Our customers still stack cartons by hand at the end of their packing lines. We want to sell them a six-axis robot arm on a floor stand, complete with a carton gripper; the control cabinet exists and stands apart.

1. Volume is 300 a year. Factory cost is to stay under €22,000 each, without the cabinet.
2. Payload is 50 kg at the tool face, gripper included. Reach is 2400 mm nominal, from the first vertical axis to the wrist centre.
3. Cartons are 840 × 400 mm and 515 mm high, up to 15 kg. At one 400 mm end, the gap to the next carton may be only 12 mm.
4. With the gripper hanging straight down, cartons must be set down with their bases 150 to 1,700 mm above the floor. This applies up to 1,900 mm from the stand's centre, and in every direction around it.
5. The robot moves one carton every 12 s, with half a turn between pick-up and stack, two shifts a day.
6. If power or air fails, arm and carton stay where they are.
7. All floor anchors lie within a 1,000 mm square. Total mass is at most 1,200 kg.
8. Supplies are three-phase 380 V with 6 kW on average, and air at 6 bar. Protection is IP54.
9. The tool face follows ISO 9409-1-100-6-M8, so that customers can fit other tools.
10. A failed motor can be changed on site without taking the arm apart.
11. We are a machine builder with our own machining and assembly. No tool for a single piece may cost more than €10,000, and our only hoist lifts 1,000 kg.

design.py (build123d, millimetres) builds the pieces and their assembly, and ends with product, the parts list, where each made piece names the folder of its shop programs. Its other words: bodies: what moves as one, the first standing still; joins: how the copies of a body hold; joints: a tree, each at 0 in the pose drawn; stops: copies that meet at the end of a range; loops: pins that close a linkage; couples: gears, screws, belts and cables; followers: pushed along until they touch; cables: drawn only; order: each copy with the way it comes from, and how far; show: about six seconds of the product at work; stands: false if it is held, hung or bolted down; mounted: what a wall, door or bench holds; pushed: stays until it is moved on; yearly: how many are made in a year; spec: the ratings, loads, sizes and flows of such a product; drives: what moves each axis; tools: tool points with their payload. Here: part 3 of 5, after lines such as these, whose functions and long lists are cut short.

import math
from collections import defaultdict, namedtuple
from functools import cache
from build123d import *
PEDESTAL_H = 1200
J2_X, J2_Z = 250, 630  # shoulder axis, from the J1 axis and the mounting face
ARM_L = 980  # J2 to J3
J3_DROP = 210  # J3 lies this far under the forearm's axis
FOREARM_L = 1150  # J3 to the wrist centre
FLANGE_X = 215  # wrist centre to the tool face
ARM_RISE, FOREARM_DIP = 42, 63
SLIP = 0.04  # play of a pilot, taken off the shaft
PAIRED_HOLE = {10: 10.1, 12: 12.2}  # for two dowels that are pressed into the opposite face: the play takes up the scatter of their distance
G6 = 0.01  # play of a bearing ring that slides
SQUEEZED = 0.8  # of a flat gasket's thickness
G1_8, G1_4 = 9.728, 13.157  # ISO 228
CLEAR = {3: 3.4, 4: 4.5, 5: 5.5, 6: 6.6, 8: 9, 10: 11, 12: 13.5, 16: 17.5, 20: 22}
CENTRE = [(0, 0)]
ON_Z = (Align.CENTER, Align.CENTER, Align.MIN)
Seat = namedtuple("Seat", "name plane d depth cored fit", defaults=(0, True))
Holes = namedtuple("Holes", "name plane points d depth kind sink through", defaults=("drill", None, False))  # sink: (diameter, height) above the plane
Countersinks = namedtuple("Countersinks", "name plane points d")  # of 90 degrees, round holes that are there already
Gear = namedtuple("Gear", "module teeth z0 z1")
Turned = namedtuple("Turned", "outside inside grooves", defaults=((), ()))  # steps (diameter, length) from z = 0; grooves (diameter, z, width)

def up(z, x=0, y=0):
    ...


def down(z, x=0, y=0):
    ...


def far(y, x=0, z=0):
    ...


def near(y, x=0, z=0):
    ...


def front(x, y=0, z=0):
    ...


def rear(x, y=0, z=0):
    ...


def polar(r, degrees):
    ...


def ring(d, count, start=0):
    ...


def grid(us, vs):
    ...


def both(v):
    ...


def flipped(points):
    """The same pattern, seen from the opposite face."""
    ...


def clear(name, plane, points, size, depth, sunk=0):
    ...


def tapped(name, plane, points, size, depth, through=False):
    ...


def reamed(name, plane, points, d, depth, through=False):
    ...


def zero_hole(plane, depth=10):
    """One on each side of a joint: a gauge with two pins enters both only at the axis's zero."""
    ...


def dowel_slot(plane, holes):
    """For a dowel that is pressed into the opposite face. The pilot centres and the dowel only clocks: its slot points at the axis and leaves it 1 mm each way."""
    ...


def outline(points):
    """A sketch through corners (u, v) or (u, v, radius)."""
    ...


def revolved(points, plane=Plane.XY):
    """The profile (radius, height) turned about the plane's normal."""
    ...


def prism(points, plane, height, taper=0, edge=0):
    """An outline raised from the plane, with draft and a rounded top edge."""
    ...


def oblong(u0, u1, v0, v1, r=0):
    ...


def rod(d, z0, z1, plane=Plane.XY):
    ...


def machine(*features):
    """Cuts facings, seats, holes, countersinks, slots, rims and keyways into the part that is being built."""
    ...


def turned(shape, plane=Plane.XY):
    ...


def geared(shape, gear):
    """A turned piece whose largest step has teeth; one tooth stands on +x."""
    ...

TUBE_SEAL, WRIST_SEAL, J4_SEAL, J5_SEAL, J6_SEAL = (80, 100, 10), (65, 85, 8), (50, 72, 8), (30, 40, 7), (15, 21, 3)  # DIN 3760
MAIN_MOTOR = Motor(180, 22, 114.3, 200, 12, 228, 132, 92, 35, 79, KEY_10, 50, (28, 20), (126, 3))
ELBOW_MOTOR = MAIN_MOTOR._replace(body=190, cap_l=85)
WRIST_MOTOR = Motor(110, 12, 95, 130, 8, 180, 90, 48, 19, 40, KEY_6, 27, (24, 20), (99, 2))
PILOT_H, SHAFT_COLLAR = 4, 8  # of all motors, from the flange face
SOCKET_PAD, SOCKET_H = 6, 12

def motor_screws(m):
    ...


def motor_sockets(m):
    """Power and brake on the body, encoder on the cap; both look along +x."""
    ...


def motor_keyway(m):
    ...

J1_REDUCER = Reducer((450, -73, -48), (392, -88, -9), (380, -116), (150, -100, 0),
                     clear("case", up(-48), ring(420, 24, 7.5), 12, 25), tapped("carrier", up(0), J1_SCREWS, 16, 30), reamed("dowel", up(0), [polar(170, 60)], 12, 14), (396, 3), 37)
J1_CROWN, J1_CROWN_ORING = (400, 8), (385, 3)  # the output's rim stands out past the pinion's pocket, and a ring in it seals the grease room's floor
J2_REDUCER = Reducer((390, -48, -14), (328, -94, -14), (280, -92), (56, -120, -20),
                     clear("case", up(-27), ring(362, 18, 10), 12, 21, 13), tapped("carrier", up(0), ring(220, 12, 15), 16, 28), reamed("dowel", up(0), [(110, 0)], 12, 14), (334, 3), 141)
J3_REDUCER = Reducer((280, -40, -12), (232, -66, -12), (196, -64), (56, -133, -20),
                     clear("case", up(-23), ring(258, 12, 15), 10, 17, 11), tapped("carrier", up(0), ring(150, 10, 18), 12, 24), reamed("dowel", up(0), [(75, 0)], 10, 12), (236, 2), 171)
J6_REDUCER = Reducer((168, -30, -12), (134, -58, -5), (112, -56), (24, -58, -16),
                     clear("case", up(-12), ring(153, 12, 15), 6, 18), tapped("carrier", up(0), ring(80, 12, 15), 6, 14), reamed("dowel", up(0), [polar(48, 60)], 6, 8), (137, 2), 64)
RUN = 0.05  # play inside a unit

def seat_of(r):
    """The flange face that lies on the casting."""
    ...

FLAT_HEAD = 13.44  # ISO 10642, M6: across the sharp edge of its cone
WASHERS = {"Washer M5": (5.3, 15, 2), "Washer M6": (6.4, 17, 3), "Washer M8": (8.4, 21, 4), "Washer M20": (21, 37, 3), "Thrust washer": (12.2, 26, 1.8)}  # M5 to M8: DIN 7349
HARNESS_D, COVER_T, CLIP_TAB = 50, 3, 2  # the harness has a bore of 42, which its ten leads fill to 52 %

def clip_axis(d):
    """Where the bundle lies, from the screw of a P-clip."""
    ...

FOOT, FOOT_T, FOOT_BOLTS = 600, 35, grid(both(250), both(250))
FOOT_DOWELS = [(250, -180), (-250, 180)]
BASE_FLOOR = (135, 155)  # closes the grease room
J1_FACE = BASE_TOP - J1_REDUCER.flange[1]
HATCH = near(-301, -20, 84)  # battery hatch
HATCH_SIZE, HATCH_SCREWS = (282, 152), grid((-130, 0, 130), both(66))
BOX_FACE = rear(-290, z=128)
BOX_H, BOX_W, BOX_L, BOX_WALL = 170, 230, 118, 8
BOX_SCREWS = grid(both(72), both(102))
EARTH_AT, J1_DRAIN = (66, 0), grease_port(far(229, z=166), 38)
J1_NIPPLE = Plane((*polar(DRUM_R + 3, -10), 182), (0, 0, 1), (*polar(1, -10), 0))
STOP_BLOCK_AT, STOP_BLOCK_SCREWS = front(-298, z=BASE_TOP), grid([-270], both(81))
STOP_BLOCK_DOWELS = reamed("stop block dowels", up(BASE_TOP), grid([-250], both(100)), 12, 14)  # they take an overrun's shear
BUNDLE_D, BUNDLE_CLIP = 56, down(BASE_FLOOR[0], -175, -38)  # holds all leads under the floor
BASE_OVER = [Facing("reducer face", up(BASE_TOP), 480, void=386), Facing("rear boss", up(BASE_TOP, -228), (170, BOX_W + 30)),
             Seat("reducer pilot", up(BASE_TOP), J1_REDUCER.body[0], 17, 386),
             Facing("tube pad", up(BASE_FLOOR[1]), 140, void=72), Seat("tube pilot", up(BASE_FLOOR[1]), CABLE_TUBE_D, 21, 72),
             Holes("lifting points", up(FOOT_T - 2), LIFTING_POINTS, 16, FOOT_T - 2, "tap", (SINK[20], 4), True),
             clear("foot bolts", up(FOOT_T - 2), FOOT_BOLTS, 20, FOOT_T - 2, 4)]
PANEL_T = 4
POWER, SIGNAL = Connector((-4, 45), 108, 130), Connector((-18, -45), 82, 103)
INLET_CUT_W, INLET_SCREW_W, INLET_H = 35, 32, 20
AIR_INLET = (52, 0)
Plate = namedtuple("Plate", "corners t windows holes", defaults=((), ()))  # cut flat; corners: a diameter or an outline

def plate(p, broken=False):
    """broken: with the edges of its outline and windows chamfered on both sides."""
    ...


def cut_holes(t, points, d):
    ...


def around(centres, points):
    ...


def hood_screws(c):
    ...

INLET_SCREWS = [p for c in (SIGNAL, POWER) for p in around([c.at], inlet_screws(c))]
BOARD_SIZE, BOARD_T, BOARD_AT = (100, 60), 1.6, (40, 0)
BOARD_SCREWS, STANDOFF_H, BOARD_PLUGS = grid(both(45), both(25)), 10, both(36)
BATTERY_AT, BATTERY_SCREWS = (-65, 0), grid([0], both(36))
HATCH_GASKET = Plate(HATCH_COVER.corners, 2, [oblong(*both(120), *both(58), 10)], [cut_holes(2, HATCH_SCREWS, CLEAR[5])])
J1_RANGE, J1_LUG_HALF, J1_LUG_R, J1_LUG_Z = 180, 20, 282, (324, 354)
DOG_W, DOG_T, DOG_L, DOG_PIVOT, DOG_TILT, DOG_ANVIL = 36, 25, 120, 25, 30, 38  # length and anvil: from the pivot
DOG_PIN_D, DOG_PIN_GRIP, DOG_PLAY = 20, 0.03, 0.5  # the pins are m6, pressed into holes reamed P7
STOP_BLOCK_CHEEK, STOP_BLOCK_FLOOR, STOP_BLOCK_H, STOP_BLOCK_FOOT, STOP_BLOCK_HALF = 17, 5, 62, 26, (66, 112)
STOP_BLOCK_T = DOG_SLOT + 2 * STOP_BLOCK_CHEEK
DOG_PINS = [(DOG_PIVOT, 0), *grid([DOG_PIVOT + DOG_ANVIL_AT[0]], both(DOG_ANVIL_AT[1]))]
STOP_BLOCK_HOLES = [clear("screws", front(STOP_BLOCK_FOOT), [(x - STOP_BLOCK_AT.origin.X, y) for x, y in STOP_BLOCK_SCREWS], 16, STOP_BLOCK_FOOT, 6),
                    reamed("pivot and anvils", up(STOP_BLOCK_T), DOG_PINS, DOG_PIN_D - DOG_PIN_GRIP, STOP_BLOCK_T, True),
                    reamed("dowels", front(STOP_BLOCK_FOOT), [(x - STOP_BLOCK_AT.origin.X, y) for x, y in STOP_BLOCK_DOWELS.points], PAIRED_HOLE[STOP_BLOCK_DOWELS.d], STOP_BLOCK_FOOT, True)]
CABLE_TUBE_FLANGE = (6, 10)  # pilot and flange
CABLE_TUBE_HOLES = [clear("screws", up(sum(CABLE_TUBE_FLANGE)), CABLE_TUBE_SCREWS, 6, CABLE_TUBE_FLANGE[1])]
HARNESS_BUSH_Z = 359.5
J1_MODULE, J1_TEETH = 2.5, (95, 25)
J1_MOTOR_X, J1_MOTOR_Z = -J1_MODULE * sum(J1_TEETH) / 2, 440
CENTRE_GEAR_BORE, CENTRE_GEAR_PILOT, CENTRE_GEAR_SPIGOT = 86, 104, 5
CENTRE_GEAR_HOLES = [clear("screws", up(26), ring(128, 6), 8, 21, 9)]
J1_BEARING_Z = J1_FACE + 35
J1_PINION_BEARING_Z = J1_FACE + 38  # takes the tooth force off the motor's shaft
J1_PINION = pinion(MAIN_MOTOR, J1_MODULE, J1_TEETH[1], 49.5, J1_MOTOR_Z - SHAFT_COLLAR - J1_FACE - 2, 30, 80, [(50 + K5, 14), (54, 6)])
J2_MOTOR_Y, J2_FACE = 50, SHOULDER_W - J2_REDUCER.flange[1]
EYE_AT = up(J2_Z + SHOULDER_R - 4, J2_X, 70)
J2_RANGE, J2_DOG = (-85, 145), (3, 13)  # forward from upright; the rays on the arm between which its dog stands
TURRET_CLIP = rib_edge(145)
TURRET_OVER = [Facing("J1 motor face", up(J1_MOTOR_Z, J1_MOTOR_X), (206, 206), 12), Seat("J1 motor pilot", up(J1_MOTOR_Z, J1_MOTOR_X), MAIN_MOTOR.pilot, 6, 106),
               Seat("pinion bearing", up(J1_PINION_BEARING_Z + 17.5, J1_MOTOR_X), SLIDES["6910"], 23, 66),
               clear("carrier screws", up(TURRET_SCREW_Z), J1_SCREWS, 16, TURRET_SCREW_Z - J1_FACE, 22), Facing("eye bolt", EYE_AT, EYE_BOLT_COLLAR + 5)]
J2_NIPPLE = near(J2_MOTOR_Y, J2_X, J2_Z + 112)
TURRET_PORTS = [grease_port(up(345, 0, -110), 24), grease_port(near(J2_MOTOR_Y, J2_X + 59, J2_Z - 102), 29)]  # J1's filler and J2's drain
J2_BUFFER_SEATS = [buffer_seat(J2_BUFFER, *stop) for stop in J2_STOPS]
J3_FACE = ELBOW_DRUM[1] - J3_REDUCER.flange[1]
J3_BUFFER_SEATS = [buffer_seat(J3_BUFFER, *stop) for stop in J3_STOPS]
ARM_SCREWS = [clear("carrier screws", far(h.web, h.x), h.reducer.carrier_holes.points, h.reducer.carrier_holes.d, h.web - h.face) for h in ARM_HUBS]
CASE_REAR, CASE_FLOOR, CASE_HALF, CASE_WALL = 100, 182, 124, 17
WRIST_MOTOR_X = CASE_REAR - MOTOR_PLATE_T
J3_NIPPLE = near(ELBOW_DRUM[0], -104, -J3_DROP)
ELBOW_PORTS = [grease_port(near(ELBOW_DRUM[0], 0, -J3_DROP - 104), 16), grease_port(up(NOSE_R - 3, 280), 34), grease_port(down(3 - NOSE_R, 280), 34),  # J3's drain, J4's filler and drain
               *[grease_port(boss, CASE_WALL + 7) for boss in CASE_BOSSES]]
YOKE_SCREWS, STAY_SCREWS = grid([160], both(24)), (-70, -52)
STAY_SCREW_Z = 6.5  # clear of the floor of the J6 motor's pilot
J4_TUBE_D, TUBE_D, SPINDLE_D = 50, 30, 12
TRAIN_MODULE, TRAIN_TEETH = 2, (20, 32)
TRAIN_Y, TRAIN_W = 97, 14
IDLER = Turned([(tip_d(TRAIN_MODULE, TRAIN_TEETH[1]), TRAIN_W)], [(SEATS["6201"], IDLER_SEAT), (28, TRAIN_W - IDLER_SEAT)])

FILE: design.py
IDLER_TEETH = Gear(TRAIN_MODULE, TRAIN_TEETH[1], 0, TRAIN_W)
IDLER_PIN = Turned([(10 - SLIP, 6), (17, 7), (SPINDLE_D - G6, 9.7)], [(CLEAR[6], 22.7)])


def make_idler():
    with BuildPart() as idler:
        add(geared(IDLER, IDLER_TEETH))
    return idler.part


def make_idler_pin():
    with BuildPart() as pin:
        add(turned(IDLER_PIN))
    return pin.part


# Tool flange to ISO 9409-1-100-6-M8; z from its rim on the reducer's side
TOOL_D, TOOL_PILOT, TOOL_SCREWS, TOOL_DOWEL, TOOL_T = 125, 63, ring(100, 6, 30), [(50, 0)], 16
TOOL_FLANGE = Turned([(TOOL_D, TOOL_T)], [(J6_REDUCER.carrier[0], 3), (0, 7), (TOOL_PILOT, 6)])
TOOL_FLANGE_HOLES = [clear("carrier screws", up(TOOL_T - 7), J6_REDUCER.carrier_holes.points, 6, 6, 7), tapped("tool screws", up(TOOL_T), TOOL_SCREWS, 8, 13, True), reamed("dowel", up(TOOL_T), TOOL_DOWEL, 8, 13, True)]
TOOL_FLANGE_SLOT = dowel_slot(down(TOOL_FLANGE.inside[0][1]), J6_REDUCER.dowel)
TOOL_FLANGE_ZERO = zero_hole(rear(-TOOL_D / 2, z=9), 8)


def make_tool_flange():
    with BuildPart() as flange:
        add(turned(TOOL_FLANGE))
        machine(*TOOL_FLANGE_HOLES, TOOL_FLANGE_SLOT, TOOL_FLANGE_ZERO)
    return flange.part


# ---------------------------------------------------------------- brackets of the elbow's conduit
BRACKET_T, BRACKET_R = 6, 6
YOKE_W, YOKE_FOOT, YOKE_TOP, YOKE_FRONT, YOKE_TIP = 84, 150, 262, 226, 176
YOKE_REAR = WRIST_MOTOR_X - BRACKET_T
YOKE_CLIP_X, MANIFOLD_Z, MANIFOLD_SCREWS = 138, 212, grid([0], both(26))
YOKE_CLIPS = [(0, 0), (0, -130)]  # the far one takes the pull of the elbow's loop, ahead of all branches
YOKE_WING = [(YOKE_CLIP_X + 30, YOKE_W / 2), (YOKE_CLIP_X + 30, 146, 8), (YOKE_CLIP_X - 24, 146, 8), (YOKE_CLIP_X - 24, YOKE_W / 2)]
YOKE_HOLES = [Holes("feet", rear(YOKE_REAR), YOKE_SCREWS, CLEAR[6], BRACKET_T, "cut"), tapped("conduit clip", down(YOKE_TOP - BRACKET_T, YOKE_CLIP_X), YOKE_CLIPS, 5, BRACKET_T, True),
              tapped("manifold", front(YOKE_FRONT, z=MANIFOLD_Z), MANIFOLD_SCREWS, 5, BRACKET_T, True), Holes("tool feed", front(YOKE_FRONT, z=MANIFOLD_Z), CENTRE, 22, BRACKET_T, "cut")]


def make_yoke():
    t, r = BRACKET_T, BRACKET_R
    with BuildPart() as yoke:
        add(prism([(YOKE_REAR, YOKE_FOOT), (YOKE_REAR + t, YOKE_FOOT), (YOKE_REAR + t, YOKE_TOP - t, r), (YOKE_FRONT - t, YOKE_TOP - t, r), (YOKE_FRONT - t, YOKE_TIP), (YOKE_FRONT, YOKE_TIP),
                   (YOKE_FRONT, YOKE_TOP, r + t), (YOKE_REAR, YOKE_TOP, r + t)], near(YOKE_W / 2), YOKE_W))
        add(prism(YOKE_WING, up(YOKE_TOP - t), t))
        machine(*YOKE_HOLES)
    return yoke.part


STAY_CLIP, STAY_FEET, STAY_END = (-158, -88), grid([CASE_REAR - STAY_SCREW_Z], STAY_SCREWS), CASE_REAR - STAY_SCREW_Z + 9
STAY = Plate([(STAY_END, -100, 4), (STAY_END, -42, 4), (40, -42, 10), (10, -60, 10), (-90, -60, 10), (-120, -52, 10), (-176, -52, 8), (-176, -104, 8), (10, -104, 10)], BRACKET_T, (),
             [cut_holes(BRACKET_T, STAY_FEET, CLEAR[5]), tapped("conduit clip", up(BRACKET_T), [STAY_CLIP], 5, BRACKET_T, True)])


def make_stay():
    with BuildPart() as stay:
        add(plate(STAY))
    return stay.part


CONDUIT_D, TOOL_LINE_D = HARNESS_D, 8


@cache
def make_p_clip(d, width):
    x, _, z = clip_axis(d)
    with BuildPart() as clip:
        add(rod(d + 2 * CLIP_TAB - 0.4, *both(width / 2), far(0, x, z)))
        add(prism(oblong(-7, x, *both(width / 2)), up(0), CLIP_TAB))
        add(rod(d, -width, width, far(0, x, z)), mode=Mode.SUBTRACT)
        machine(clear("screw", up(CLIP_TAB), CENTRE, 5, CLIP_TAB))
    return clip.part


CONDUIT_TIES = [(118, -162, 170, -0.53, -0.62, -0.58), (57, -202, 104, -0.69, -0.21, -0.69), (-7, -202, 45, -0.78, 0.14, -0.62), (-94, -172, -14, -0.84, 0.21, -0.51)]  # place and way


TIE_BUNDLE, TIE_W, TIE_T, TIE_HEAD = CONDUIT_D - 2, 3.6, 1.2, (6, 6, 4)  # it pinches the soft conduit


@cache
def make_cable_tie():
    r = TIE_BUNDLE / 2
    with BuildPart() as tie:
        add(revolved(oblong(r, r + TIE_T, *both(TIE_W / 2))))
        add(prism(oblong(r + TIE_T / 2, r + TIE_HEAD[2], *both(TIE_HEAD[0] / 2), 1), up(-TIE_HEAD[1] / 2), TIE_HEAD[1]))
    return tie.part


TRUNK_D, PAIR_GAP = 26, 1
TRUNK_TIE = Plane((-668, 0, 1150), (0, 1, 0), (0.05, 0, -1))  # from the floor
LINE_TIE = Plane((926, -122, -68), (0.69, 0, 0.72), (0.67, -0.37, -0.642))  # in the elbow's frame


@cache
def make_pair_tie(d):
    """Drawn tight round two cables that lie side by side along x."""
    bore = d - 0.6
    with BuildPart() as tie:
        with BuildSketch():
            SlotCenterToCenter(d + PAIR_GAP, bore + 2 * TIE_T)
            SlotCenterToCenter(d + PAIR_GAP, bore, mode=Mode.SUBTRACT)
        extrude(amount=TIE_W / 2, both=True)
        add(prism(oblong(*both(TIE_HEAD[0] / 2), bore / 2 + TIE_T / 2, bore / 2 + TIE_HEAD[2], 1), up(-TIE_HEAD[1] / 2), TIE_HEAD[1]))
    return tie.part


MANIFOLD_L = 50


def make_manifold():
    with BuildPart() as manifold:
        add(prism(oblong(*both(34), *both(34), 5), up(0), 7))
        add(prism(oblong(*both(34), *both(19), 5), up(7), MANIFOLD_L - 17, edge=3))
        with Locations(*grid([-14], both(9))):
            Cylinder(7, MANIFOLD_L, align=ON_Z)
        machine(clear("screws", up(7), MANIFOLD_SCREWS, 5, 7))
    return manifold.part


# ---------------------------------------------------------------- pedestal
PEDESTAL_W, POST, POST_WALL, POST_CORNER = 700, 80, 4, 8
DECK_T, SOLE_T, SOLE_W = 25, 20, 200
POST_AT, BAY = (PEDESTAL_W - POST) / 2, PEDESTAL_W - 2 * POST
POST_L = PEDESTAL_H - DECK_T - SOLE_T
BRACE_LEAN, BRACE_GAP = 30, 1
BRACE_START = POST / 2 / math.cos(math.radians(BRACE_LEAN)) + BRACE_GAP
BRACE_L = (BAY / 2 - BRACE_START) / math.sin(math.radians(BRACE_LEAN))
BRACE_MITRES = (BRACE_LEAN, BRACE_LEAN - 90)
TOP_RAIL_Z = PEDESTAL_H - DECK_T - POST / 2
LOW_RAIL_Z = TOP_RAIL_Z - POST - 2 * (BAY / 2 - BRACE_GAP) / math.tan(math.radians(BRACE_LEAN)) - 2 * BRACE_GAP


def square_tube(length, mitres=(0, 0)):
    a, b = (POST * math.tan(math.radians(m)) for m in mitres)
    with BuildPart() as tube:
        with BuildSketch(Plane.YZ.offset(-2 * POST)):
            RectangleRounded(POST, POST, POST_CORNER)
            RectangleRounded(POST - 2 * POST_WALL, POST - 2 * POST_WALL, POST_CORNER - POST_WALL, mode=Mode.SUBTRACT)
        extrude(amount=length + 4 * POST)
        add(prism([(-a, -POST), (length - b, -POST), (length + b, POST), (a, POST)], up(-POST), 2 * POST), mode=Mode.INTERSECT)
    return tube.part


@cache
def make_post():
    return square_tube(POST_L)


@cache
def make_rail():
    return square_tube(BAY)


@cache
def make_brace():
    return square_tube(BRACE_L, BRACE_MITRES)


DECK = Plate(oblong(*both(PEDESTAL_W / 2), *both(PEDESTAL_W / 2), POST_CORNER), DECK_T, (),
             [tapped("foot bolts", up(DECK_T), FOOT_BOLTS, 20, DECK_T, True), reamed("dowels", up(DECK_T), FOOT_DOWELS, 12, 16)])  # closes the base from below
SOLE = Plate(oblong(-60, SOLE_W - 60, -60, SOLE_W - 60, 15), SOLE_T, (), [cut_holes(SOLE_T, [(100, 100), (100, -20), (-20, 100)], CLEAR[20])])  # for floor anchors


def make_deck():
    with BuildPart() as deck:
        add(plate(DECK, broken=True))
    return deck.part


@cache
def make_sole():
    with BuildPart() as sole:
        add(plate(SOLE))
    return sole.part


# ---------------------------------------------------------------- gripper; from the tool face, square to the base
ADAPTER_L, ADAPTER_FLANGE, ADAPTER_SPIGOT = 152, 10, 5
HEAD_PILOT, HEAD_PILOT_PLAY = 25, 0.1  # as much play as the two dowels beside it have
ADAPTER = Turned([(TOOL_PILOT - SLIP, ADAPTER_SPIGOT), (TOOL_D, ADAPTER_FLANGE), (70, ADAPTER_L - ADAPTER_FLANGE), (HEAD_PILOT - HEAD_PILOT_PLAY, ADAPTER_SPIGOT)])
ADAPTER_SCREWS = ring(48, 4, 45)
ADAPTER_HOLES = [clear("tool screws", up(ADAPTER_SPIGOT + ADAPTER_FLANGE), TOOL_SCREWS, 8, ADAPTER_FLANGE), reamed("dowel", up(ADAPTER_SPIGOT + ADAPTER_FLANGE), TOOL_DOWEL, 8.1, ADAPTER_FLANGE, True),
                 tapped("plate screws", up(ADAPTER_SPIGOT + ADAPTER_L), ADAPTER_SCREWS, 10, 24)]
ADAPTER_DOWELS = reamed("dowels", up(ADAPTER_SPIGOT + ADAPTER_L), grid(both(24), [0]), 10, 14)  # they carry J6's torque into the head plate


def make_adapter():
    with BuildPart() as adapter:
        add(turned(ADAPTER))
        machine(*ADAPTER_HOLES, ADAPTER_DOWELS)
    return adapter.part


PROFILE, SLOT, LIP, SLOT_DEEP, PROFILE_BORE = 40, 8.2, 4.5, 12.2, 6.8  # 40 series, slot 8
PLATE_T, JAW_T, PAD_T, BLADE_PAD_T = 10, 6, 10, 4
BEAM_X, BEAM_Y = (-397, 453), 180
BEAM_Z = -ADAPTER_L - PLATE_T - PROFILE / 2
BEAM_UNDER = BEAM_Z - PROFILE / 2
GRIP_HALF = BEAM_Y + PROFILE / 2
CARTON_X, CARTON_Z = (-454, 383), (-845, -330)


def profile_corners():
    h = PROFILE / 2
    side = [(h, 2 - h), (h, -SLOT / 2), (h - LIP, -SLOT / 2), (h - LIP, -10), (h - LIP - 2.5, -10), (h - SLOT_DEEP, -4.8)]
    side += [(u, -v) for u, v in side[::-1]]
    return [p for u_v in (side, [(-v, u) for u, v in side], [(-u, -v) for u, v in side], [(v, -u) for u, v in side]) for p in u_v]


def profile(length, holes):
    with BuildPart() as bar:
        with BuildSketch():
            add(outline(profile_corners()))
            Circle(PROFILE_BORE / 2, mode=Mode.SUBTRACT)
        extrude(amount=length)
        machine(*holes)
    return bar.part


PIVOT_BUSH, PIVOT_D = (12, 14, 20), 11.96  # two bushes in each finger


def pivot_hole(z, d):
    return reamed("pivot", near(-PROFILE / 2, z=z), CENTRE, d, PROFILE, True)


GUIDE_H, GUIDE_X, GUIDE_SCREWS, GUIDE_CARS, GUIDE_TAPS = 28, (210, 450), (240, 300, 360, 420), (300, 365), grid(both(13), both(13))
SLEDGE_UNDER = BEAM_UNDER - GUIDE_H - PLATE_T
UPRIGHT_X, UPRIGHT_Y, UPRIGHT_L = CARTON_X[1] + PAD_T + JAW_T + PROFILE / 2, 124, 560
PIVOT_Z, FINGER_Y, FINGER_L, FINGER_TAIL, FINGER_OPEN = -552, 166, 320, 20, 73
BEAM_L = BEAM_X[1] - BEAM_X[0]
BEAM_HOLES = [tapped("end plate", up(BEAM_L), CENTRE, 8, 20)]
UPRIGHT_HOLES = [tapped("sledge", down(0), CENTRE, 8, 20), Holes("lock screw", front(PROFILE / 2, z=SLEDGE_UNDER - PIVOT_Z), CENTRE, CLEAR[6], 16), pivot_hole(SLEDGE_UNDER - PIVOT_Z, PIVOT_BUSH[0])]

FINGER_HOLES = [tapped("comb", up(FINGER_L), CENTRE, 8, 20), pivot_hole(FINGER_TAIL, PIVOT_BUSH[1])]
JAW_RIB_L, JAW_RIB_Z = 2 * (BEAM_Y - PROFILE / 2 - PLATE_T - 1), -290  # it lies across the fixed jaw, between the gussets


@cache
def make_beam():
    return profile(BEAM_L, BEAM_HOLES)


@cache
def make_upright():
    return profile(UPRIGHT_L, UPRIGHT_HOLES)


@cache
def make_finger():
    return profile(FINGER_L, FINGER_HOLES)


def make_jaw_rib():
    return profile(JAW_RIB_L, ())


@cache
def make_pivot_bush():
    bore, d, length = PIVOT_BUSH
    with BuildPart() as bush:
        add(revolved([(bore / 2, 0), (d / 2 - 0.3, 0), (d / 2, 0.6), (d / 2, length - 0.6), (d / 2 - 0.3, length), (bore / 2, length)]))
    return bush.part


@cache
def make_slot_nut(size):
    """The profile's face lies on z = 0, the slot runs along x."""
    with BuildPart() as nut:
        add(prism([(-6.7, -LIP), (-6.7, -8.5), (-4.3, -10.9), (4.3, -10.9), (6.7, -8.5), (6.7, -LIP), (3.9, -LIP), (3.9, -3.3), (-3.9, -3.3), (-3.9, -LIP)], Plane.YZ.offset(-9), 18))
        machine(tapped("thread", up(0), CENTRE, size, SLOT_DEEP))
    return nut.part


CLAMP_FACE, CLAMP_Z, CLAMP_BODY, CLAMP_SPARE, CLAMP_OPEN = 240, -200, 165, 10, 50  # ISO 15552, 40 x 60
CLAMP_SCREWS, CLAMP_SHOULDER = grid(both(19), both(19)), 30 + CLAMP_SPARE
HEAD_SCREWS, MOUNT_SCREWS = grid((-100, 60, 180), both(BEAM_Y)), grid([CLAMP_FACE + PLATE_T / 2], both(33))
VALVES, VALVE_SCREWS = [(120, -70), (190, -70)], grid([0], both(20))
HOSE_HOLE, HOSE_HOLE_D, HAND_CLIP, JUNCTION_AT, JUNCTION_SCREWS = (150, 70), 44, (0, -94), (62, -115), grid([0], both(42))
HEAD_PLATE = Plate([(-125, -GRIP_HALF, 6), (205, -GRIP_HALF, 6), (205, -110, 20), (268, -60, 10), (268, 60, 10), (205, 110, 20), (205, GRIP_HALF, 6), (-125, GRIP_HALF, 6)], PLATE_T, (),
                   [cut_holes(PLATE_T, HEAD_SCREWS + MOUNT_SCREWS, CLEAR[6]), cut_holes(PLATE_T, ADAPTER_SCREWS, CLEAR[10]), cut_holes(PLATE_T, [HOSE_HOLE], HOSE_HOLE_D),
                    reamed("pilot", up(PLATE_T), CENTRE, HEAD_PILOT, PLATE_T, True), tapped("valves", up(PLATE_T), around(VALVES, VALVE_SCREWS) + around([JUNCTION_AT], JUNCTION_SCREWS), 4, PLATE_T, True),
                    reamed("dowels", up(PLATE_T), ADAPTER_DOWELS.points, PAIRED_HOLE[ADAPTER_DOWELS.d], PLATE_T, True), tapped("line clip", up(PLATE_T), [HAND_CLIP], 5, PLATE_T, True)])
HOSE_MOUTHS = [Seat("hose hole", side, HOSE_HOLE_D, PLATE_T / 2) for side in (down(0, *HOSE_HOLE), up(PLATE_T, *HOSE_HOLE))]  # chamfered for the hoses
FIXED_JAW_X = CARTON_X[0] - BLADE_PAD_T
JAW_TOP, JAW_WAIST = BEAM_Z + PROFILE / 2, -312
GUSSET_Y, GUSSET_SCREWS, GUSSET_TAPS, GUSSET_TOP_TAPS = BEAM_Y - PROFILE / 2 - PLATE_T / 2, grid((-380, -320, -260, -200), [BEAM_Z]), (-180, -240, -300), (-430, -406)
GUSSET = Plate([(FIXED_JAW_X, JAW_TOP), (FIXED_JAW_X, JAW_WAIST), (FIXED_JAW_X + 24, JAW_WAIST, 4), (-365, BEAM_UNDER - 2, 20), (-182, BEAM_UNDER - 2, 4), (-182, JAW_TOP, 4)], PLATE_T, (),
               [cut_holes(PLATE_T, GUSSET_SCREWS, CLEAR[6]), tapped("jaw", rear(FIXED_JAW_X, z=PLATE_T / 2), grid([0], GUSSET_TAPS), 6, 16), tapped("bridge", far(JAW_TOP, z=PLATE_T / 2), grid(GUSSET_TOP_TAPS, [0]), 6, 14)])
BRIDGE_BEAMS, BRIDGE_GUSSETS = grid((-384, -358), both(BEAM_Y)), grid(GUSSET_TOP_TAPS, both(GUSSET_Y))
JAW_BRIDGE = Plate(oblong(FIXED_JAW_X - JAW_T, -345, *both(GRIP_HALF), 6), JAW_T, [oblong(-440, -370, *both(125), 15)], [cut_holes(JAW_T, BRIDGE_BEAMS + BRIDGE_GUSSETS, CLEAR[6])])
PAD_HALF, PAD_SQUEEZE = UPRIGHT_Y + PROFILE / 2, 0.5
PAD_SPAN, JAW_SCREWS = (-790, -316), grid((-350, -480, -620, -760), both(UPRIGHT_Y))
JAW_WINDOW = oblong(-730, -390, *both(80), 20)
JAW_RIB_SCREWS = grid([JAW_RIB_Z], (-120, -40, 40, 120))
# The fixed jaw goes down between cartons: a steel blade, 10 thick with its facing. The cylinder's 630 N bend it with 110 MPa; its window narrows upward as the moment grows
BLADE_WINDOW = [(-745, -100, 15), (-745, 100, 15), (-620, 100, 30), (-400, 24, 15), (-400, -24, 15), (-620, -100, 30)]
FIXED_JAW_SIDE = [(PAD_SPAN[0], PAD_HALF, 8), (JAW_WAIST - 40, PAD_HALF, 20), (JAW_WAIST, GRIP_HALF, 8), (JAW_TOP, GRIP_HALF)]
JAW_FACE_SCREWS = grid(GUSSET_TAPS, both(GUSSET_Y)) + JAW_RIB_SCREWS  # flush, as a higher stack may stand 12 from the carton
FIXED_JAW = Plate(FIXED_JAW_SIDE + flipped(FIXED_JAW_SIDE)[::-1], JAW_T, [BLADE_WINDOW],
                  [cut_holes(JAW_T, JAW_FACE_SCREWS, CLEAR[6]), Countersinks("flat heads", up(JAW_T), JAW_FACE_SCREWS, FLAT_HEAD)])
BLADE_PAD = Plate(oblong(*PAD_SPAN, *both(PAD_HALF), 8), BLADE_PAD_T, [BLADE_WINDOW])
MOVING_JAW = Plate(oblong(*PAD_SPAN, *both(PAD_HALF), 8), JAW_T, [JAW_WINDOW], [cut_holes(JAW_T, JAW_SCREWS, CLEAR[6])])
JAW_PAD = Plate(oblong(*PAD_SPAN, *both(PAD_HALF), 8), PAD_T, [JAW_WINDOW], [cut_holes(PAD_T, JAW_SCREWS, 16)])
END_PLATE = Plate(oblong(BEAM_UNDER, BEAM_Z + 20, *both(GRIP_HALF), 3), PLATE_T, (), [cut_holes(PLATE_T, grid([BEAM_Z], both(BEAM_Y)), CLEAR[8])])
MOUNT = Plate(oblong(CLAMP_Z - 32, BEAM_Z + 20, *both(42), 2), PLATE_T, (),
              [cut_holes(PLATE_T, [(CLAMP_Z, 0)], 35.5), cut_holes(PLATE_T, around([(CLAMP_Z, 0)], CLAMP_SCREWS), CLEAR[6]), tapped("top edge", front(BEAM_Z + 20, z=PLATE_T / 2), grid([0], both(33)), 6, 14)])
LUG_X, LUG_SCREWS = CLAMP_FACE + CLAMP_SHOULDER, both(18)
ROD_LUG = Plate(oblong(SLEDGE_UNDER + PLATE_T, CLAMP_Z + 20, *both(28), 2), PLATE_T, (),
                [cut_holes(PLATE_T, [(CLAMP_Z, 0)], CLEAR[12]), tapped("foot", rear(SLEDGE_UNDER + PLATE_T, z=PLATE_T / 2), grid([0], LUG_SCREWS), 6, 14)])
SLEDGE_CARS, SLEDGE_LUG, SLEDGE_UPRIGHTS = around(grid(GUIDE_CARS, both(BEAM_Y)), GUIDE_TAPS), grid([LUG_X + PLATE_T / 2], LUG_SCREWS), grid([UPRIGHT_X], both(UPRIGHT_Y))
SLEDGE = Plate(oblong(LUG_X - 10, UPRIGHT_X + PROFILE / 2, *both(GRIP_HALF + 2), 6), PLATE_T, [oblong(315, 415, *both(80), 15)],
               [cut_holes(PLATE_T, SLEDGE_LUG, CLEAR[6]), cut_holes(PLATE_T, SLEDGE_UPRIGHTS, CLEAR[8]), Holes("guide cars", up(PLATE_T), SLEDGE_CARS, CLEAR[4], PLATE_T, through=True)])
EAR_SCREWS, EAR_PIN, EAR_OUT = ((0, 0), (-40, 0)), -20, (67, 40)  # along the profile; how far out the upper and the lower pin stand
UPPER_EAR, LOWER_EAR = (Plate([(-58, -16, 4), (18, -16, 4), (18, 16, 4), (EAR_PIN + 13, out + 12, 8), (EAR_PIN - 13, out + 12, 8), (-58, 16, 4)], PLATE_T, (),
                              [cut_holes(PLATE_T, list(EAR_SCREWS), CLEAR[6]), tapped("pin", up(PLATE_T), [(EAR_PIN, out)], 8, PLATE_T, True)]) for out in EAR_OUT)
COMB = Plate([(-20, -186), (20, -186, 4), (20, 186, 4), (-20, 186), *[p for y in (166, 55, -55, -166) for p in ((-20, y + 20), (-160, y + 12, 8), (-160, y - 12, 8), (-20, y - 20))][1:-1]],
             JAW_T, (), [cut_holes(JAW_T, grid([0], both(FINGER_Y)), CLEAR[8])])
PIVOT_HALF = FINGER_Y + PROFILE / 2 + 0.2
PIVOT_SHAFT, PIVOT_TAPS = Turned([(PIVOT_D, 2 * PIVOT_HALF)]), [tapped("end screw", down(0), CENTRE, 6, 16), tapped("end screw", up(2 * PIVOT_HALF), CENTRE, 6, 16)]
EYE_W, EYE_D = 12, 12
PIN_BUSH = Turned([(18, 9.8), (EYE_D - 0.1, EYE_W + 0.4)], [(8.5, 22.2)])


def make_head_plate():
    with BuildPart() as piece:
        add(plate(HEAD_PLATE, broken=True))
        machine(*HOSE_MOUTHS)
    return piece.part


@cache
def make_gusset():
    with BuildPart() as piece:
        add(plate(GUSSET))
    return piece.part


def make_fixed_jaw():
    with BuildPart() as piece:
        add(plate(FIXED_JAW))
    return piece.part


def make_jaw_bridge():
    with BuildPart() as piece:
        add(plate(JAW_BRIDGE, broken=True))
    return piece.part


def make_moving_jaw():
    with BuildPart() as piece:
        add(plate(MOVING_JAW))
    return piece.part


def make_blade_pad():
    with BuildPart() as piece:
        add(plate(BLADE_PAD))
    return piece.part


def make_jaw_pad():
    with BuildPart() as piece:
        add(plate(JAW_PAD))
    return piece.part


def make_end_plate():
    with BuildPart() as piece:
        add(plate(END_PLATE, broken=True))
    return piece.part


def make_mount():
    with BuildPart() as piece:
        add(plate(MOUNT))
    return piece.part


def make_rod_lug():
    with BuildPart() as piece:
        add(plate(ROD_LUG))
    return piece.part


def make_sledge():
    with BuildPart() as piece:
        add(plate(SLEDGE, broken=True))
    return piece.part


def make_upper_ear():
    with BuildPart() as piece:
        add(plate(UPPER_EAR))
    return piece.part


def make_lower_ear():
    with BuildPart() as piece:
        add(plate(LOWER_EAR))
    return piece.part


def make_comb():
    with BuildPart() as piece:
        add(plate(COMB, broken=True))
    return piece.part


def make_pivot_shaft():
    with BuildPart() as shaft:
        add(turned(PIVOT_SHAFT))
        machine(*PIVOT_TAPS)
    return shaft.part


@cache
def make_pin_bush():
    with BuildPart() as bush:
        add(turned(PIN_BUSH))
    return bush.part


def guide_section(play):
    half = [(7.5 + play, 0), (7.5 + play, 7 - play), (5.5 + play, 9), (7.5 + play, 11 + play), (7.5 + play, 15 + play)]
    return half + [(-u, v) for u, v in half[::-1]]


GUIDE_HOLES = clear("screws", up(9.7), grid(GUIDE_SCREWS, [0]), 4, 9.7, 5.3)
GUIDE_CAR_HOLES = tapped("sledge", up(GUIDE_H), GUIDE_TAPS, 4, 8)


@cache
def make_guide_rail():
    with BuildPart() as rail:
        add(prism(guide_section(0), Plane.YZ.offset(GUIDE_X[0]), GUIDE_X[1] - GUIDE_X[0]))
        machine(GUIDE_HOLES)
    return rail.part


@cache
def make_guide_car():
    start = Plane.YZ.offset(-25)
    with BuildPart() as car:
        add(prism(oblong(*both(17), 4, GUIDE_H, 1), start, 50))
        add(prism(guide_section(RUN), start, 50), mode=Mode.SUBTRACT)
        machine(GUIDE_CAR_HOLES)
    return car.part


CLAMP_TAPS, CLAMP_CAP, CLAMP_SWITCHES = tapped("front cap", up(0), CLAMP_SCREWS, 6, 16), 33, (-48, -112)
CLAMP_PORTS = [tapped("port", near(-27, z=z), CENTRE, G1_4, 12) for z in (-16, 16 - CLAMP_BODY)]  # ISO 15552, bore 40
CLAMP_PISTON = (CLAMP_CAP - CLAMP_BODY + CLAMP_SPARE, -CLAMP_CAP - CLAMP_OPEN)


def make_clamp_barrel():
    with BuildPart() as cylinder:
        for z in (0, CLAMP_CAP - CLAMP_BODY):
            add(prism(oblong(*both(27), *both(27), 5), down(z), CLAMP_CAP))
        add(prism(oblong(*both(25.5), *both(25.5), 7), down(0), CLAMP_BODY))
        add(rod(35, 0, 21))
        for z in CLAMP_SWITCHES:
            add(prism(oblong(-16, -10, *both(11), 1), near(-25, z=z), 6))
        add(rod(40, CLAMP_CAP - CLAMP_BODY, -CLAMP_CAP), mode=Mode.SUBTRACT)
        add(rod(16.1, -CLAMP_CAP, 21), mode=Mode.SUBTRACT)
        machine(CLAMP_TAPS, *CLAMP_PORTS)
    return cylinder.part


def make_clamp_rod():
    low, high = CLAMP_PISTON
    with BuildPart() as piston:
        add(turned(Turned([(39.9, high - low), (16, CLAMP_SHOULDER - high), (12, 22)]), up(low)))
    return piston.part


def make_rod_nut():
    with BuildPart() as nut:
        with BuildSketch():
            RegularPolygon(9, 6, major_radius=False)
            Circle(6, mode=Mode.SUBTRACT)
        extrude(amount=6)
    return nut.part


# The comb's cylinder hangs between two pins; z runs from the upper one
UPPER_EAR_Z, LOWER_EAR_AT = -262, 50
SWING_TOP = Vector(UPRIGHT_X + EAR_OUT[0], -FINGER_Y - 4, UPPER_EAR_Z + EAR_PIN)


def swing_pin(opened):
    x, z = (a + b for a, b in zip(polar(LOWER_EAR_AT - EAR_PIN, opened - 90), polar(EAR_OUT[1], opened)))
    return Vector(UPRIGHT_X + x, SWING_TOP.Y, PIVOT_Z + z)


SWING_L = (swing_pin(FINGER_OPEN) - SWING_TOP).length
SWING_STROKE = (swing_pin(0) - SWING_TOP).length - SWING_L
SWING_BARREL, SWING_ROOM, SWING_SWITCHES = (34, 205), 58, (74, 160)
SWING_PORTS = [tapped("port", front(22, z=z), CENTRE, G1_8, 8) for z in (46, 192)]


def cylinder_eye(z, way):
    with BuildPart() as eye:
        with BuildSketch(near(EYE_W / 2, z=z)):
            Circle(11)
            with Locations((0, way * 18)):
                Rectangle(16, 36)
            Circle(EYE_D / 2, mode=Mode.SUBTRACT)
        extrude(amount=EYE_W)
    return eye.part


def make_swing_barrel():
    a, b = SWING_BARREL
    with BuildPart() as cylinder:
        add(turned(Turned([(42, 26), (38, b - a - 52), (42, 26), (24, 8)]), up(a)))
        add(cylinder_eye(0, 1))
        for port in SWING_PORTS:
            add(rod(16, -6, 0, port.plane))
        for z in SWING_SWITCHES:  # on their bands
            add(rod(39.5, z - 4, z + 4))
            add(prism(oblong(*both(4), *both(11), 1), near(-18, z=z), 8))
        add(rod(32, SWING_ROOM, SWING_ROOM + 20 + SWING_STROKE), mode=Mode.SUBTRACT)
        add(rod(12.1, SWING_ROOM, b + 8), mode=Mode.SUBTRACT)
        machine(*SWING_PORTS)
    return cylinder.part


def make_swing_rod():
    with BuildPart() as piston:
        add(turned(Turned([(31.9, 20), (12, SWING_L - SWING_ROOM - 50)]), up(SWING_ROOM)))
        add(cylinder_eye(SWING_L, -1))
    return piston.part


CHECK_H, CHECK_INLET, CHECK_TAP, CHECK_STUD = 36, (26, 0, 12), (17, 13, 12), {G1_8: 6, G1_4: 8}


@cache
def make_check_valve(thread):
    """Shuts its cylinder's port unless the other line has pressure."""
    with BuildPart() as valve:
        add(turned(Turned([(thread, CHECK_STUD[thread]), (round(thread) + 6, 26), (9, CHECK_H - 26)]), up(-CHECK_STUD[thread])))
        add(rod(13, 0, CHECK_INLET[0], front(0, z=CHECK_INLET[2])))
        add(rod(8, 0, CHECK_TAP[1], far(0, CHECK_TAP[0], CHECK_TAP[2])))
        add(rod(7, 0, 15, rear(0, z=CHECK_INLET[2])))  # throttle screw
    return valve.part


PRESSURE_SWITCH = Turned([(8, 14), (16, 26)])


def make_pressure_switch():
    with BuildPart() as switch:
        add(turned(PRESSURE_SWITCH))
    return switch.part


JUNCTION_H, JUNCTION_PORTS = 16, grid([0], (-28, -14, 0, 14, 28))
JUNCTION_HOLES = clear("screws", up(JUNCTION_H - 4), JUNCTION_SCREWS, 4, JUNCTION_H - 4, 4)


def make_junction_box():
    with BuildPart() as box:
        add(prism(oblong(*both(12), *both(49), 4), up(0), JUNCTION_H, edge=1))
        with Locations(*JUNCTION_PORTS):
            Cylinder(5, JUNCTION_H + 12, align=ON_Z)
        machine(JUNCTION_HOLES)
    return box.part


VALVE_H, VALVE_PORTS, TEE_AT, TEE_HALF = 30, grid([0], (-9, 9)), 38, 18
VALVE_HOLES = clear("screws", up(VALVE_H), VALVE_SCREWS, 4, VALVE_H)


@cache
def make_valve():
    with BuildPart() as valve:
        add(prism(oblong(*both(11), *both(30), 2), up(0), VALVE_H))
        add(prism(oblong(*both(11), -72, -30, 3), up(2), 44, edge=2))  # two coils and their plug
        with Locations(*VALVE_PORTS):
            Cylinder(6, VALVE_H + 14, align=ON_Z)
        add(rod(10, 30, TEE_AT, far(0, z=VALVE_H / 2)))
        add(rod(13, *both(TEE_HALF), front(0, TEE_AT, VALVE_H / 2)))  # supply tee; the last outlet of the row takes the pressure switch
        add(rod(8, TEE_HALF - 10, TEE_HALF, front(0, TEE_AT, VALVE_H / 2)), mode=Mode.SUBTRACT)
        machine(VALVE_HOLES)
    return valve.part


def make_carton():
    with BuildPart() as carton:
        add(prism(oblong(CARTON_X[0] - PAD_SQUEEZE, CARTON_X[1] + PAD_SQUEEZE, *both(GRIP_HALF), 4), up(CARTON_Z[0]), CARTON_Z[1] - CARTON_Z[0]))
        add(prism(oblong(CARTON_X[0] + 5, CARTON_X[1] - 5, *both(GRIP_HALF - 5)), up(CARTON_Z[0] + 5), CARTON_Z[1] - CARTON_Z[0] - 10), mode=Mode.SUBTRACT)
    return carton.part


# ---------------------------------------------------------------- where the links stand
FLOOR = Location()
BASE = Pos(0, 0, PEDESTAL_H)
ARM = BASE * Pos(J2_X, 0, J2_Z) * Rot(0, -ARM_RISE, 0)
ELBOW = ARM * Pos(ARM_L, 0, 0) * Rot(0, ARM_RISE + FOREARM_DIP, 0) * Pos(0, 0, J3_DROP)
WRIST = ELBOW * Pos(FOREARM_L, 0, 0)
FORK = WRIST * Rot(0, 90 - FOREARM_DIP, 0)
HAND = Pos((FORK * Pos(FLANGE_X, 0, 0)).position)

PLACES, BODIES, JOINS, JOINTS, COUPLES, ORDER = defaultdict(list), defaultdict(list), [], [], [], []
SIZE_OF = {d: size for size, d in CLEAR.items()}


def at(link, plane, turn=0):
    return link * plane.location * Rot(0, 0, turn)


def spot(place, *point):
    return [round(v, 3) for v in (place * Pos(*point)).position]


def way(place, *vector):
    return [round(v, 6) for v in (place * Pos(*vector)).position - place.position]


def out(place, sign=1):
    return way(place, 0, 0, sign)


def turn_of(place, datum):
    """By how many degrees a gear stands turned against the datum's x, about their common axis."""
    x = Vector(way(datum.inverse() * place, 1, 0, 0))
    return math.degrees(math.atan2(x.Y, x.X))


def meshed(driver, place, teeth):
    """Turns a spur gear at place until its teeth lie between the driver's."""
    apart = (place.inverse() * driver).position
    toward = math.degrees(math.atan2(apart.Y, apart.X))
    return place * Rot(0, 0, toward + 180 / teeth[1] + (toward + 180 - turn_of(driver, place)) * teeth[0] / teeth[1])


def mitred(driver, place, teeth):
    """The same for a pair of mitre gears with one apex."""
    a, b = (Plane(driver.position, out(other), out(own)).location for own, other in ((driver, place), (place, driver)))
    return b * Rot(0, 0, 180 / teeth - turn_of(driver, a))


def fit(piece, body, *places):
    names = [f"{piece}-{len(PLACES[piece]) + k + 1}" for k in range(len(places))]
    PLACES[piece] += places
    BODIES[body] += names
    return names


def put(steps, names, side=None, travel=0, **more):
    steps.append({"put": names, **({"from": side, "travel": travel} if side else {}), **more})
    return names[0]


def put_group(steps, name, group, side, travel):
    steps.append({"group": name, "steps": group})
    put(steps, ["@" + name], side, travel)


def screws(steps, body, place, points, size, length, kind="Screw"):
    put(steps, fit(f"{kind} M{size}x{length}", body, *[place * Pos(*p) for p in points]), out(place), length + 2)


def bolt(steps, body, link, holes, length):
    screws(steps, body, at(link, holes.plane), holes.points, SIZE_OF[holes.d], length)


def end_screw(steps, body, place, size, length):
    put(steps, fit(f"Washer M{size}", body, place), out(place), 10)
    screws(steps, body, place * Pos(0, 0, WASHERS[f"Washer M{size}"][2]), CENTRE, size, length)


def dowels(steps, body, into, place, points, d, length, sunk):
    names = fit(f"Dowel {d}x{length}", body, *[place * Pos(*p, -sunk) for p in points])
    put(steps, names, out(place), sunk + 2)
    JOINS.extend([name, into, "press"] for name in names)


def key(steps, body, shaft, keyway, then=None, spare=None):
    k, place = keyway.key, at(shaft, front(keyway.d / 2 - keyway.key.sunk, z=keyway.z))
    names = fit(f"Key {k.w}x{k.h}x{k.length}", body, place)
    put(steps, names, path=[way(place, 0, 0, k.h if spare is None else k.sunk + spare / 5), way(shaft, 0, 0, then)]) if then else put(steps, names, out(place), k.h)


def bearing(steps, size, place, bodies, side, travel=20, housing=None, shaft=None):
    """housing, shaft: the pieces that grip its rings."""
    outer, inner = (fit(f"Bearing {size} {part} ring", body, place)[0] for part, body in zip(("outer", "inner"), bodies))
    put(steps, [outer, inner], out(place, side), travel)
    JOINS.extend([race, seat, "press"] for race, seat in ((outer, housing), (inner, shaft)) if seat)


def pressed(steps, piece, body, place, side, travel, into):
    JOINS.append([put(steps, fit(piece, body, place), out(place, side), travel), into, "press"])


def clip(steps, piece, body, place, travel=20):
    put(steps, fit(piece, body, place), out(place), travel)
    screws(steps, body, place * Pos(0, 0, CLIP_TAB), CENTRE, 5, 8)


def buffers(piece, body, link, seats):
    for seat in seats:
        place = at(link, seat.plane.offset(-1))
        put(ORDER, fit(piece, body, place), out(place), seat.depth)


def circlip(steps, piece, body, place, side, shaft):
    JOINS.append([put(steps, fit(piece, body, place), out(place, side), 30), shaft, "snap"])


def oring(steps, body, seat, size):
    """Laid into its groove from the open side."""
    put(steps, fit(f"O-ring {size[0]}x{size[1]}", body, seat * Pos(0, 0, -0.4 * size[1])), out(seat), 70)


def hinge(name, on, moves, place, span=None):
    JOINTS.append({"name": name, "type": "hinge", "on": on, "moves": moves, "at": spot(place, 0, 0, 0), "axis": out(place), **({"range": span} if span else {})})


def couple(follows, drive, ratio, between, unit=False):
    COUPLES.append({"follows": follows, "drive": drive, "ratio": ratio, "between": between, **({"unit": True} if unit else {})})


def reducer(steps, joint, r, place, bodies, turn=0, case=None, carrier=None):
    """case, carrier: their places, where they stand turned against the unit's."""
    places = (case or place, carrier or place, place * Rot(0, 0, turn))
    put(steps, [fit(f"{joint} reducer {part}", body, p)[0] for part, body, p in zip(("case", "carrier", "input"), bodies, places)])
    oring(steps, bodies[0], at(place, seat_of(r)), r.oring)
    dowels(steps, bodies[1], f"{joint} reducer carrier-1", places[1], r.dowel.points, r.dowel.d, 2 * r.dowel.depth, r.dowel.depth)


MOTOR_NAMES = {MAIN_MOTOR: "Main", ELBOW_MOTOR: "Elbow", WRIST_MOTOR: "Wrist"}
MOTORS, LEADS = {}, {}


def motor(steps, joint, m, body, place, shaft, plug_turns, p=None):
    """A motor with its key, pinion and O-ring goes on as one; screws and plugs follow."""
    group, rotor = [], f"{joint} rotor"
    MOTORS[joint] = fit(f"{MOTOR_NAMES[m]} motor", body, place) + fit(f"{MOTOR_NAMES[m]} motor rotor", rotor, shaft)
    put(group, MOTORS[joint])
    oring(group, body, place, m.oring)
    key(group, rotor, shaft, motor_keyway(m))
    if p:
        seat = shaft * Pos(0, 0, SHAFT_COLLAR)
        unit = []
        put(unit, fit(f"{joint} pinion", rotor, seat))
        if p is J1_PINION:
            bearing(unit, "6910", BASE * Pos(J1_MOTOR_X, 0, J1_PINION_BEARING_Z), (body, rotor), 1, 110, shaft="J1 pinion-1")
        put_group(group, f"{joint} pinion", unit, out(place), m.shaft_l)
        screws(group, rotor, seat * Pos(0, 0, p.screw[2]), CENTRE, *p.screw[:2])
    put_group(steps, f"{joint} motor", group, out(place, -1), 170)
    screws(steps, body, at(place, down(-m.flange)), motor_screws(m), m.screw, 40 if m.screw == 12 else 25)
    LEADS[joint] = [at(place, plane, turn) for plane, turn in zip(motor_sockets(m), plug_turns)]
    for socket, d in zip(LEADS[joint], m.sockets):
        put(steps, fit(f"Angle plug {d}", body, socket), out(socket), SOCKET_H + 2)
    hinge(rotor, body, rotor, place)


def nipple(steps, body, place):
    put(steps, fit("Grease nipple", body, place), out(place), 10)


def pipe_plugs(steps, body, link, *ports):
    for port in ports:
        place = at(link, port.plane.offset(-4))
        put(steps, fit("Pipe plug", body, place), out(place), 14)


# Screws are class 12.9, set with thread locker; it also seals those that reach a grease room.
# Rigid machined faces that are not opened in service (connector box and panel, cable tube, reducer outputs, motor plate, wrist flange, the trunnion's foot and its screws' heads) are closed with anaerobic sealant, which isn't drawn
# Saw cuts, and the short edges of castings that the chamfer mill doesn't reach, are deburred by hand before coating, which isn't drawn
# Of each ball bearing only the ring that turns against its load is pressed; the J4 gear tube's, which lies in aluminium and locates the tube, is pressed on both, and its C3 clearance allows for that

# ---------------------------------------------------------------- assembly: pedestal, all seams MAG fillets
SIDES = [Rot(0, 0, 90 * k) for k in range(4)]
soles = fit("Sole", "base", *[side * Pos(POST_AT, POST_AT) for side in SIDES])
posts = fit("Post", "base", *[side * Pos(POST_AT, POST_AT, SOLE_T) * Rot(0, -90, 0) for side in SIDES])
put(ORDER, soles)
put(ORDER, posts, [0, 0, 1], 50)
JOINS += [[post, sole, "weld"] for post, sole in zip(posts, soles)]
top_rails = []
for k, side in enumerate(SIDES):
    rails = fit("Rail", "base", *[side * Pos(-BAY / 2, POST_AT, z) for z in (TOP_RAIL_Z, LOW_RAIL_Z)])
    put(ORDER, rails, way(side, 0, 1, 0), 100)
    ends = {1: posts[k], -1: posts[(k + 1) % 4]}
    JOINS += [[rail, post, "weld"] for rail in rails for post in ends.values()]
    top_rails.append(rails[0])
    for rail, z, rise in zip(rails, (TOP_RAIL_Z - POST / 2, LOW_RAIL_Z + POST / 2), (-1, 1)):
        for sign, post in ends.items():
            along, across = polar(1, 90 - BRACE_LEAN), polar(1, -BRACE_LEAN)
            x, y = (Vector(sign * u, 0, rise * v) for u, v in (along, across))
            brace = put(ORDER, fit("Brace", "base", at(side, Plane((sign * BRACE_START, POST_AT, z), x, x.cross(y)))), way(side, 0, 1, 0), 100)
            JOINS += [[brace, rail, "weld"], [brace, post, "weld"]]
put(ORDER, fit("Deck", "base", BASE * Pos(0, 0, -DECK_T)), [0, 0, 1], 50)
JOINS += [["Deck-1", name, "weld"] for name in posts + top_rails]
dowels(ORDER, "base", "Deck-1", BASE, FOOT_DOWELS, 12, 28, 16)

# Base; it is shimmed at its bolts where the deck has pulled in welding
UP = out(BASE)
unit, BUNDLE_GRIP = [], at(BASE, BUNDLE_CLIP, -90)
put(unit, fit("Base", "base", BASE))
clip(unit, "Bundle clip", "base", BUNDLE_GRIP)
put_group(ORDER, "base", unit, UP, 50)
feet = at(BASE, BASE_OVER[-1].plane)
put(ORDER, fit("Washer M20", "base", *[feet * Pos(*p) for p in FOOT_BOLTS]), UP, 20)
screws(ORDER, "base", feet * Pos(0, 0, WASHERS["Washer M20"][2]), FOOT_BOLTS, 20, 60)
unit, block = [], at(BASE, STOP_BLOCK_AT)
pivot = block * Pos(DOG_PIVOT, 0, STOP_BLOCK_CHEEK + DOG_PLAY)
dowels(ORDER, "base", "Base-1", at(BASE, STOP_BLOCK_DOWELS.plane), STOP_BLOCK_DOWELS.points, 12, 28, STOP_BLOCK_DOWELS.depth)
put(unit, fit("Stop block", "base", block))
put(unit, fit("Stop dog", "stop dog", pivot * Rot(0, 0, -DOG_TILT)), UP, STOP_BLOCK_H)
for p in DOG_PINS:
    pressed(unit, "Dog pin", "base", block * Pos(*p), 1, STOP_BLOCK_T + 2, "Stop block-1")
put_group(ORDER, "stop block", unit, UP, 20)
bolt(ORDER, "base", block, STOP_BLOCK_HOLES[0], 50)
hinge("stop dog", "base", "stop dog", pivot * Pos(0, 0, DOG_T / 2), [0, 2 * DOG_TILT])

BOX = at(BASE, BOX_FACE)
PANEL_FACE = BOX * Pos(0, 0, BOX_L + PANEL_T)
end_screw(ORDER, "base", BOX * Pos(*EARTH_AT), 5, 12)  # holds the earth lead's lug on bare iron
pipe_plugs(ORDER, "base", BASE, J1_DRAIN)
nipple(ORDER, "base", at(BASE, J1_NIPPLE))
put(ORDER, fit("Connector box", "base", BOX), out(BOX), 30)
put(ORDER, fit("Connector panel", "base", BOX * Pos(0, 0, BOX_L)), out(BOX), 30)
screws(ORDER, "base", PANEL_FACE, BOX_SCREWS, 8, 140)
put(ORDER, fit("Signal inlet", "base", PANEL_FACE * Pos(*SIGNAL.at)) + fit("Inlet", "base", PANEL_FACE * Pos(*POWER.at)), out(BOX), 30)
screws(ORDER, "base", PANEL_FACE * Pos(0, 0, 4), INLET_SCREWS, 4, 8)
put(ORDER, fit("Air inlet", "base", PANEL_FACE * Pos(*AIR_INLET)), out(BOX), 30)
HOODS = [PANEL_FACE * Pos(*c.at, INLET_H) for c in (SIGNAL, POWER)]
put(ORDER, fit("Signal hood", "base", HOODS[0]) + fit("Hood", "base", HOODS[1]), out(BOX), 30)
screws(ORDER, "base", PANEL_FACE * Pos(0, 0, INLET_H + 8), [p for c in (SIGNAL, POWER) for p in around([c.at], hood_screws(c).points)], 5, 16)

put(ORDER, fit("Hatch gasket", "base", at(BASE, HATCH)), way(BASE, 0, -1, 0), 20)
hatch, COVER = [], at(BASE, HATCH.offset(SQUEEZED * HATCH_GASKET.t))
INSIDE = COVER * Rot(180, 0, 0)
BOARD, BATTERY = INSIDE * Pos(*BOARD_AT, STANDOFF_H), INSIDE * Pos(*BATTERY_AT)
put(hatch, fit("Hatch cover", "base", COVER))
put(hatch, fit("Standoff", "base", *[INSIDE * Pos(*p) for p in around([BOARD_AT], BOARD_SCREWS)]), out(INSIDE), 10)
put(hatch, fit("Backup board", "base", BOARD), out(INSIDE), 10)
screws(hatch, "base", BOARD * Pos(0, 0, BOARD_T), BOARD_SCREWS, 3, 6)
put(hatch, fit("Battery", "base", BATTERY), out(INSIDE), 10)
screws(hatch, "base", BATTERY * Pos(0, 0, 3), BATTERY_SCREWS, 3, 6)
put_group(ORDER, "hatch", hatch, out(COVER), 50)
screws(ORDER, "base", COVER * Pos(0, 0, COVER_T), HATCH_SCREWS, 5, 12)

# J1
tube = BASE * Pos(0, 0, BASE_FLOOR[1] - CABLE_TUBE_FLANGE[0])
unit = []
put(unit, fit("Cable tube", "base", tube))
pressed(unit, "Edge bush", "base", tube, -1, 15, "Cable tube-1")
put_group(ORDER, "cable tube", unit, UP, 80)
bolt(ORDER, "base", tube, CABLE_TUBE_HOLES[0], 20)
unit, J1 = [], BASE * Pos(0, 0, J1_FACE)
reducer(unit, "J1", J1_REDUCER, J1, ("base", "turret", "centre gear"))
put_group(ORDER, "J1 reducer", unit, UP, 220)
bolt(ORDER, "base", J1, J1_REDUCER.case_holes, 45)
centre_gear = J1 * Pos(0, 0, -CENTRE_GEAR_SPIGOT)
put(ORDER, fit("Centre gear", "centre gear", centre_gear), UP, 100)
bolt(ORDER, "centre gear", centre_gear, CENTRE_GEAR_HOLES[0], 35)
bearing(ORDER, "6820", BASE * Pos(0, 0, J1_BEARING_Z), ("turret", "centre gear"), 1, 50, shaft="Centre gear-1")
oring(ORDER, "turret", J1, J1_CROWN_ORING)
turret = []
put(turret, fit("Turret", "turret", BASE))
pressed(turret, "Tube seal", "turret", at(BASE, down(J1_BEARING_Z + 15 + TUBE_SEAL[2])), 1, 80, "Turret-1")
put_group(ORDER, "turret", turret, UP, 110)
bolt(ORDER, "turret", BASE, TURRET_OVER[3], 60)

pipe_plugs(ORDER, "turret", BASE, *TURRET_PORTS)
JOINS.append([put(ORDER, fit("Harness bush", "turret", BASE * Pos(0, 0, HARNESS_BUSH_Z)), UP, 20), "Turret-1", "press"])
TURRET_GRIP = at(BASE, TURRET_CLIP)
clip(ORDER, "Harness clip", "turret", TURRET_GRIP)
hinge("J1", "base", "turret", J1 * Pos(0, 0, -60), list(both(J1_RANGE)))
hinge("centre gear", "turret", "centre gear", J1)
place = at(BASE, down(J1_MOTOR_Z, J1_MOTOR_X), -90)
motor(ORDER, "J1", MAIN_MOTOR, "turret", place, meshed(at(BASE, down(J1_FACE)), place, J1_TEETH), (0, 90), J1_PINION)
couple("centre gear", "J1", J1_REDUCER.ratio, ["J1 reducer input-1", "J1 reducer carrier-1"], True)
couple("J1 rotor", "centre gear", J1_TEETH[0] / J1_TEETH[1], ["J1 pinion-1", "Centre gear-1"])
put(ORDER, fit("Eye bolt", "turret", at(BASE, EYE_AT)), UP, 20)
buffers("Buffer", "turret", BASE, J2_BUFFER_SEATS)

# J2
FAR = [0, 1, 0]
unit, J2 = [], at(BASE, far(J2_FACE, J2_X, J2_Z))
reducer(unit, "J2", J2_REDUCER, J2, ("turret", "lower arm", "J2 rotor"), carrier=at(ARM, far(J2_FACE)))
put_group(ORDER, "J2 reducer", unit, FAR, 100)
bolt(ORDER, "turret", J2, J2_REDUCER.case_holes, 45)
put(ORDER, fit("Lower arm", "lower arm", ARM), FAR, 40)
bolt(ORDER, "lower arm", ARM, ARM_SCREWS[0], 50)
buffers("Elbow buffer", "lower arm", ARM, J3_BUFFER_SEATS)
nipple(ORDER, "turret", at(BASE, J2_NIPPLE))
place = at(BASE, far(J2_MOTOR_Y, J2_X, J2_Z))
motor(ORDER, "J2", MAIN_MOTOR, "turret", place * Rot(0, 0, 90), place, (-90, -90))
hinge("J2", "turret", "lower arm", J2 * Pos(0, 0, -30), [end - 90 + ARM_RISE for end in J2_RANGE])
couple("J2 rotor", "J2", J2_REDUCER.ratio, ["J2 reducer input-1", "J2 reducer carrier-1"], True)

# J3, and the J4 gear tube inside the elbow
elbow, unit, J3 = [], [], at(ELBOW, far(J3_FACE, 0, -J3_DROP))
AHEAD, BEHIND = way(ELBOW, 1, 0, 0), way(ELBOW, -1, 0, 0)


def line(x):
    """On the forearm's axis."""
    return at(ELBOW, front(x))


put(elbow, fit("Elbow housing", "elbow", ELBOW))
nipple(elbow, "elbow", at(ELBOW, J3_NIPPLE))
pipe_plugs(elbow, "elbow", ELBOW, *ELBOW_PORTS)
reducer(unit, "J3", J3_REDUCER, J3, ("elbow", "lower arm", "J3 rotor"), carrier=at(ARM, far(J3_FACE, ARM_L)))
put_group(elbow, "J3 reducer", unit, FAR, 110)
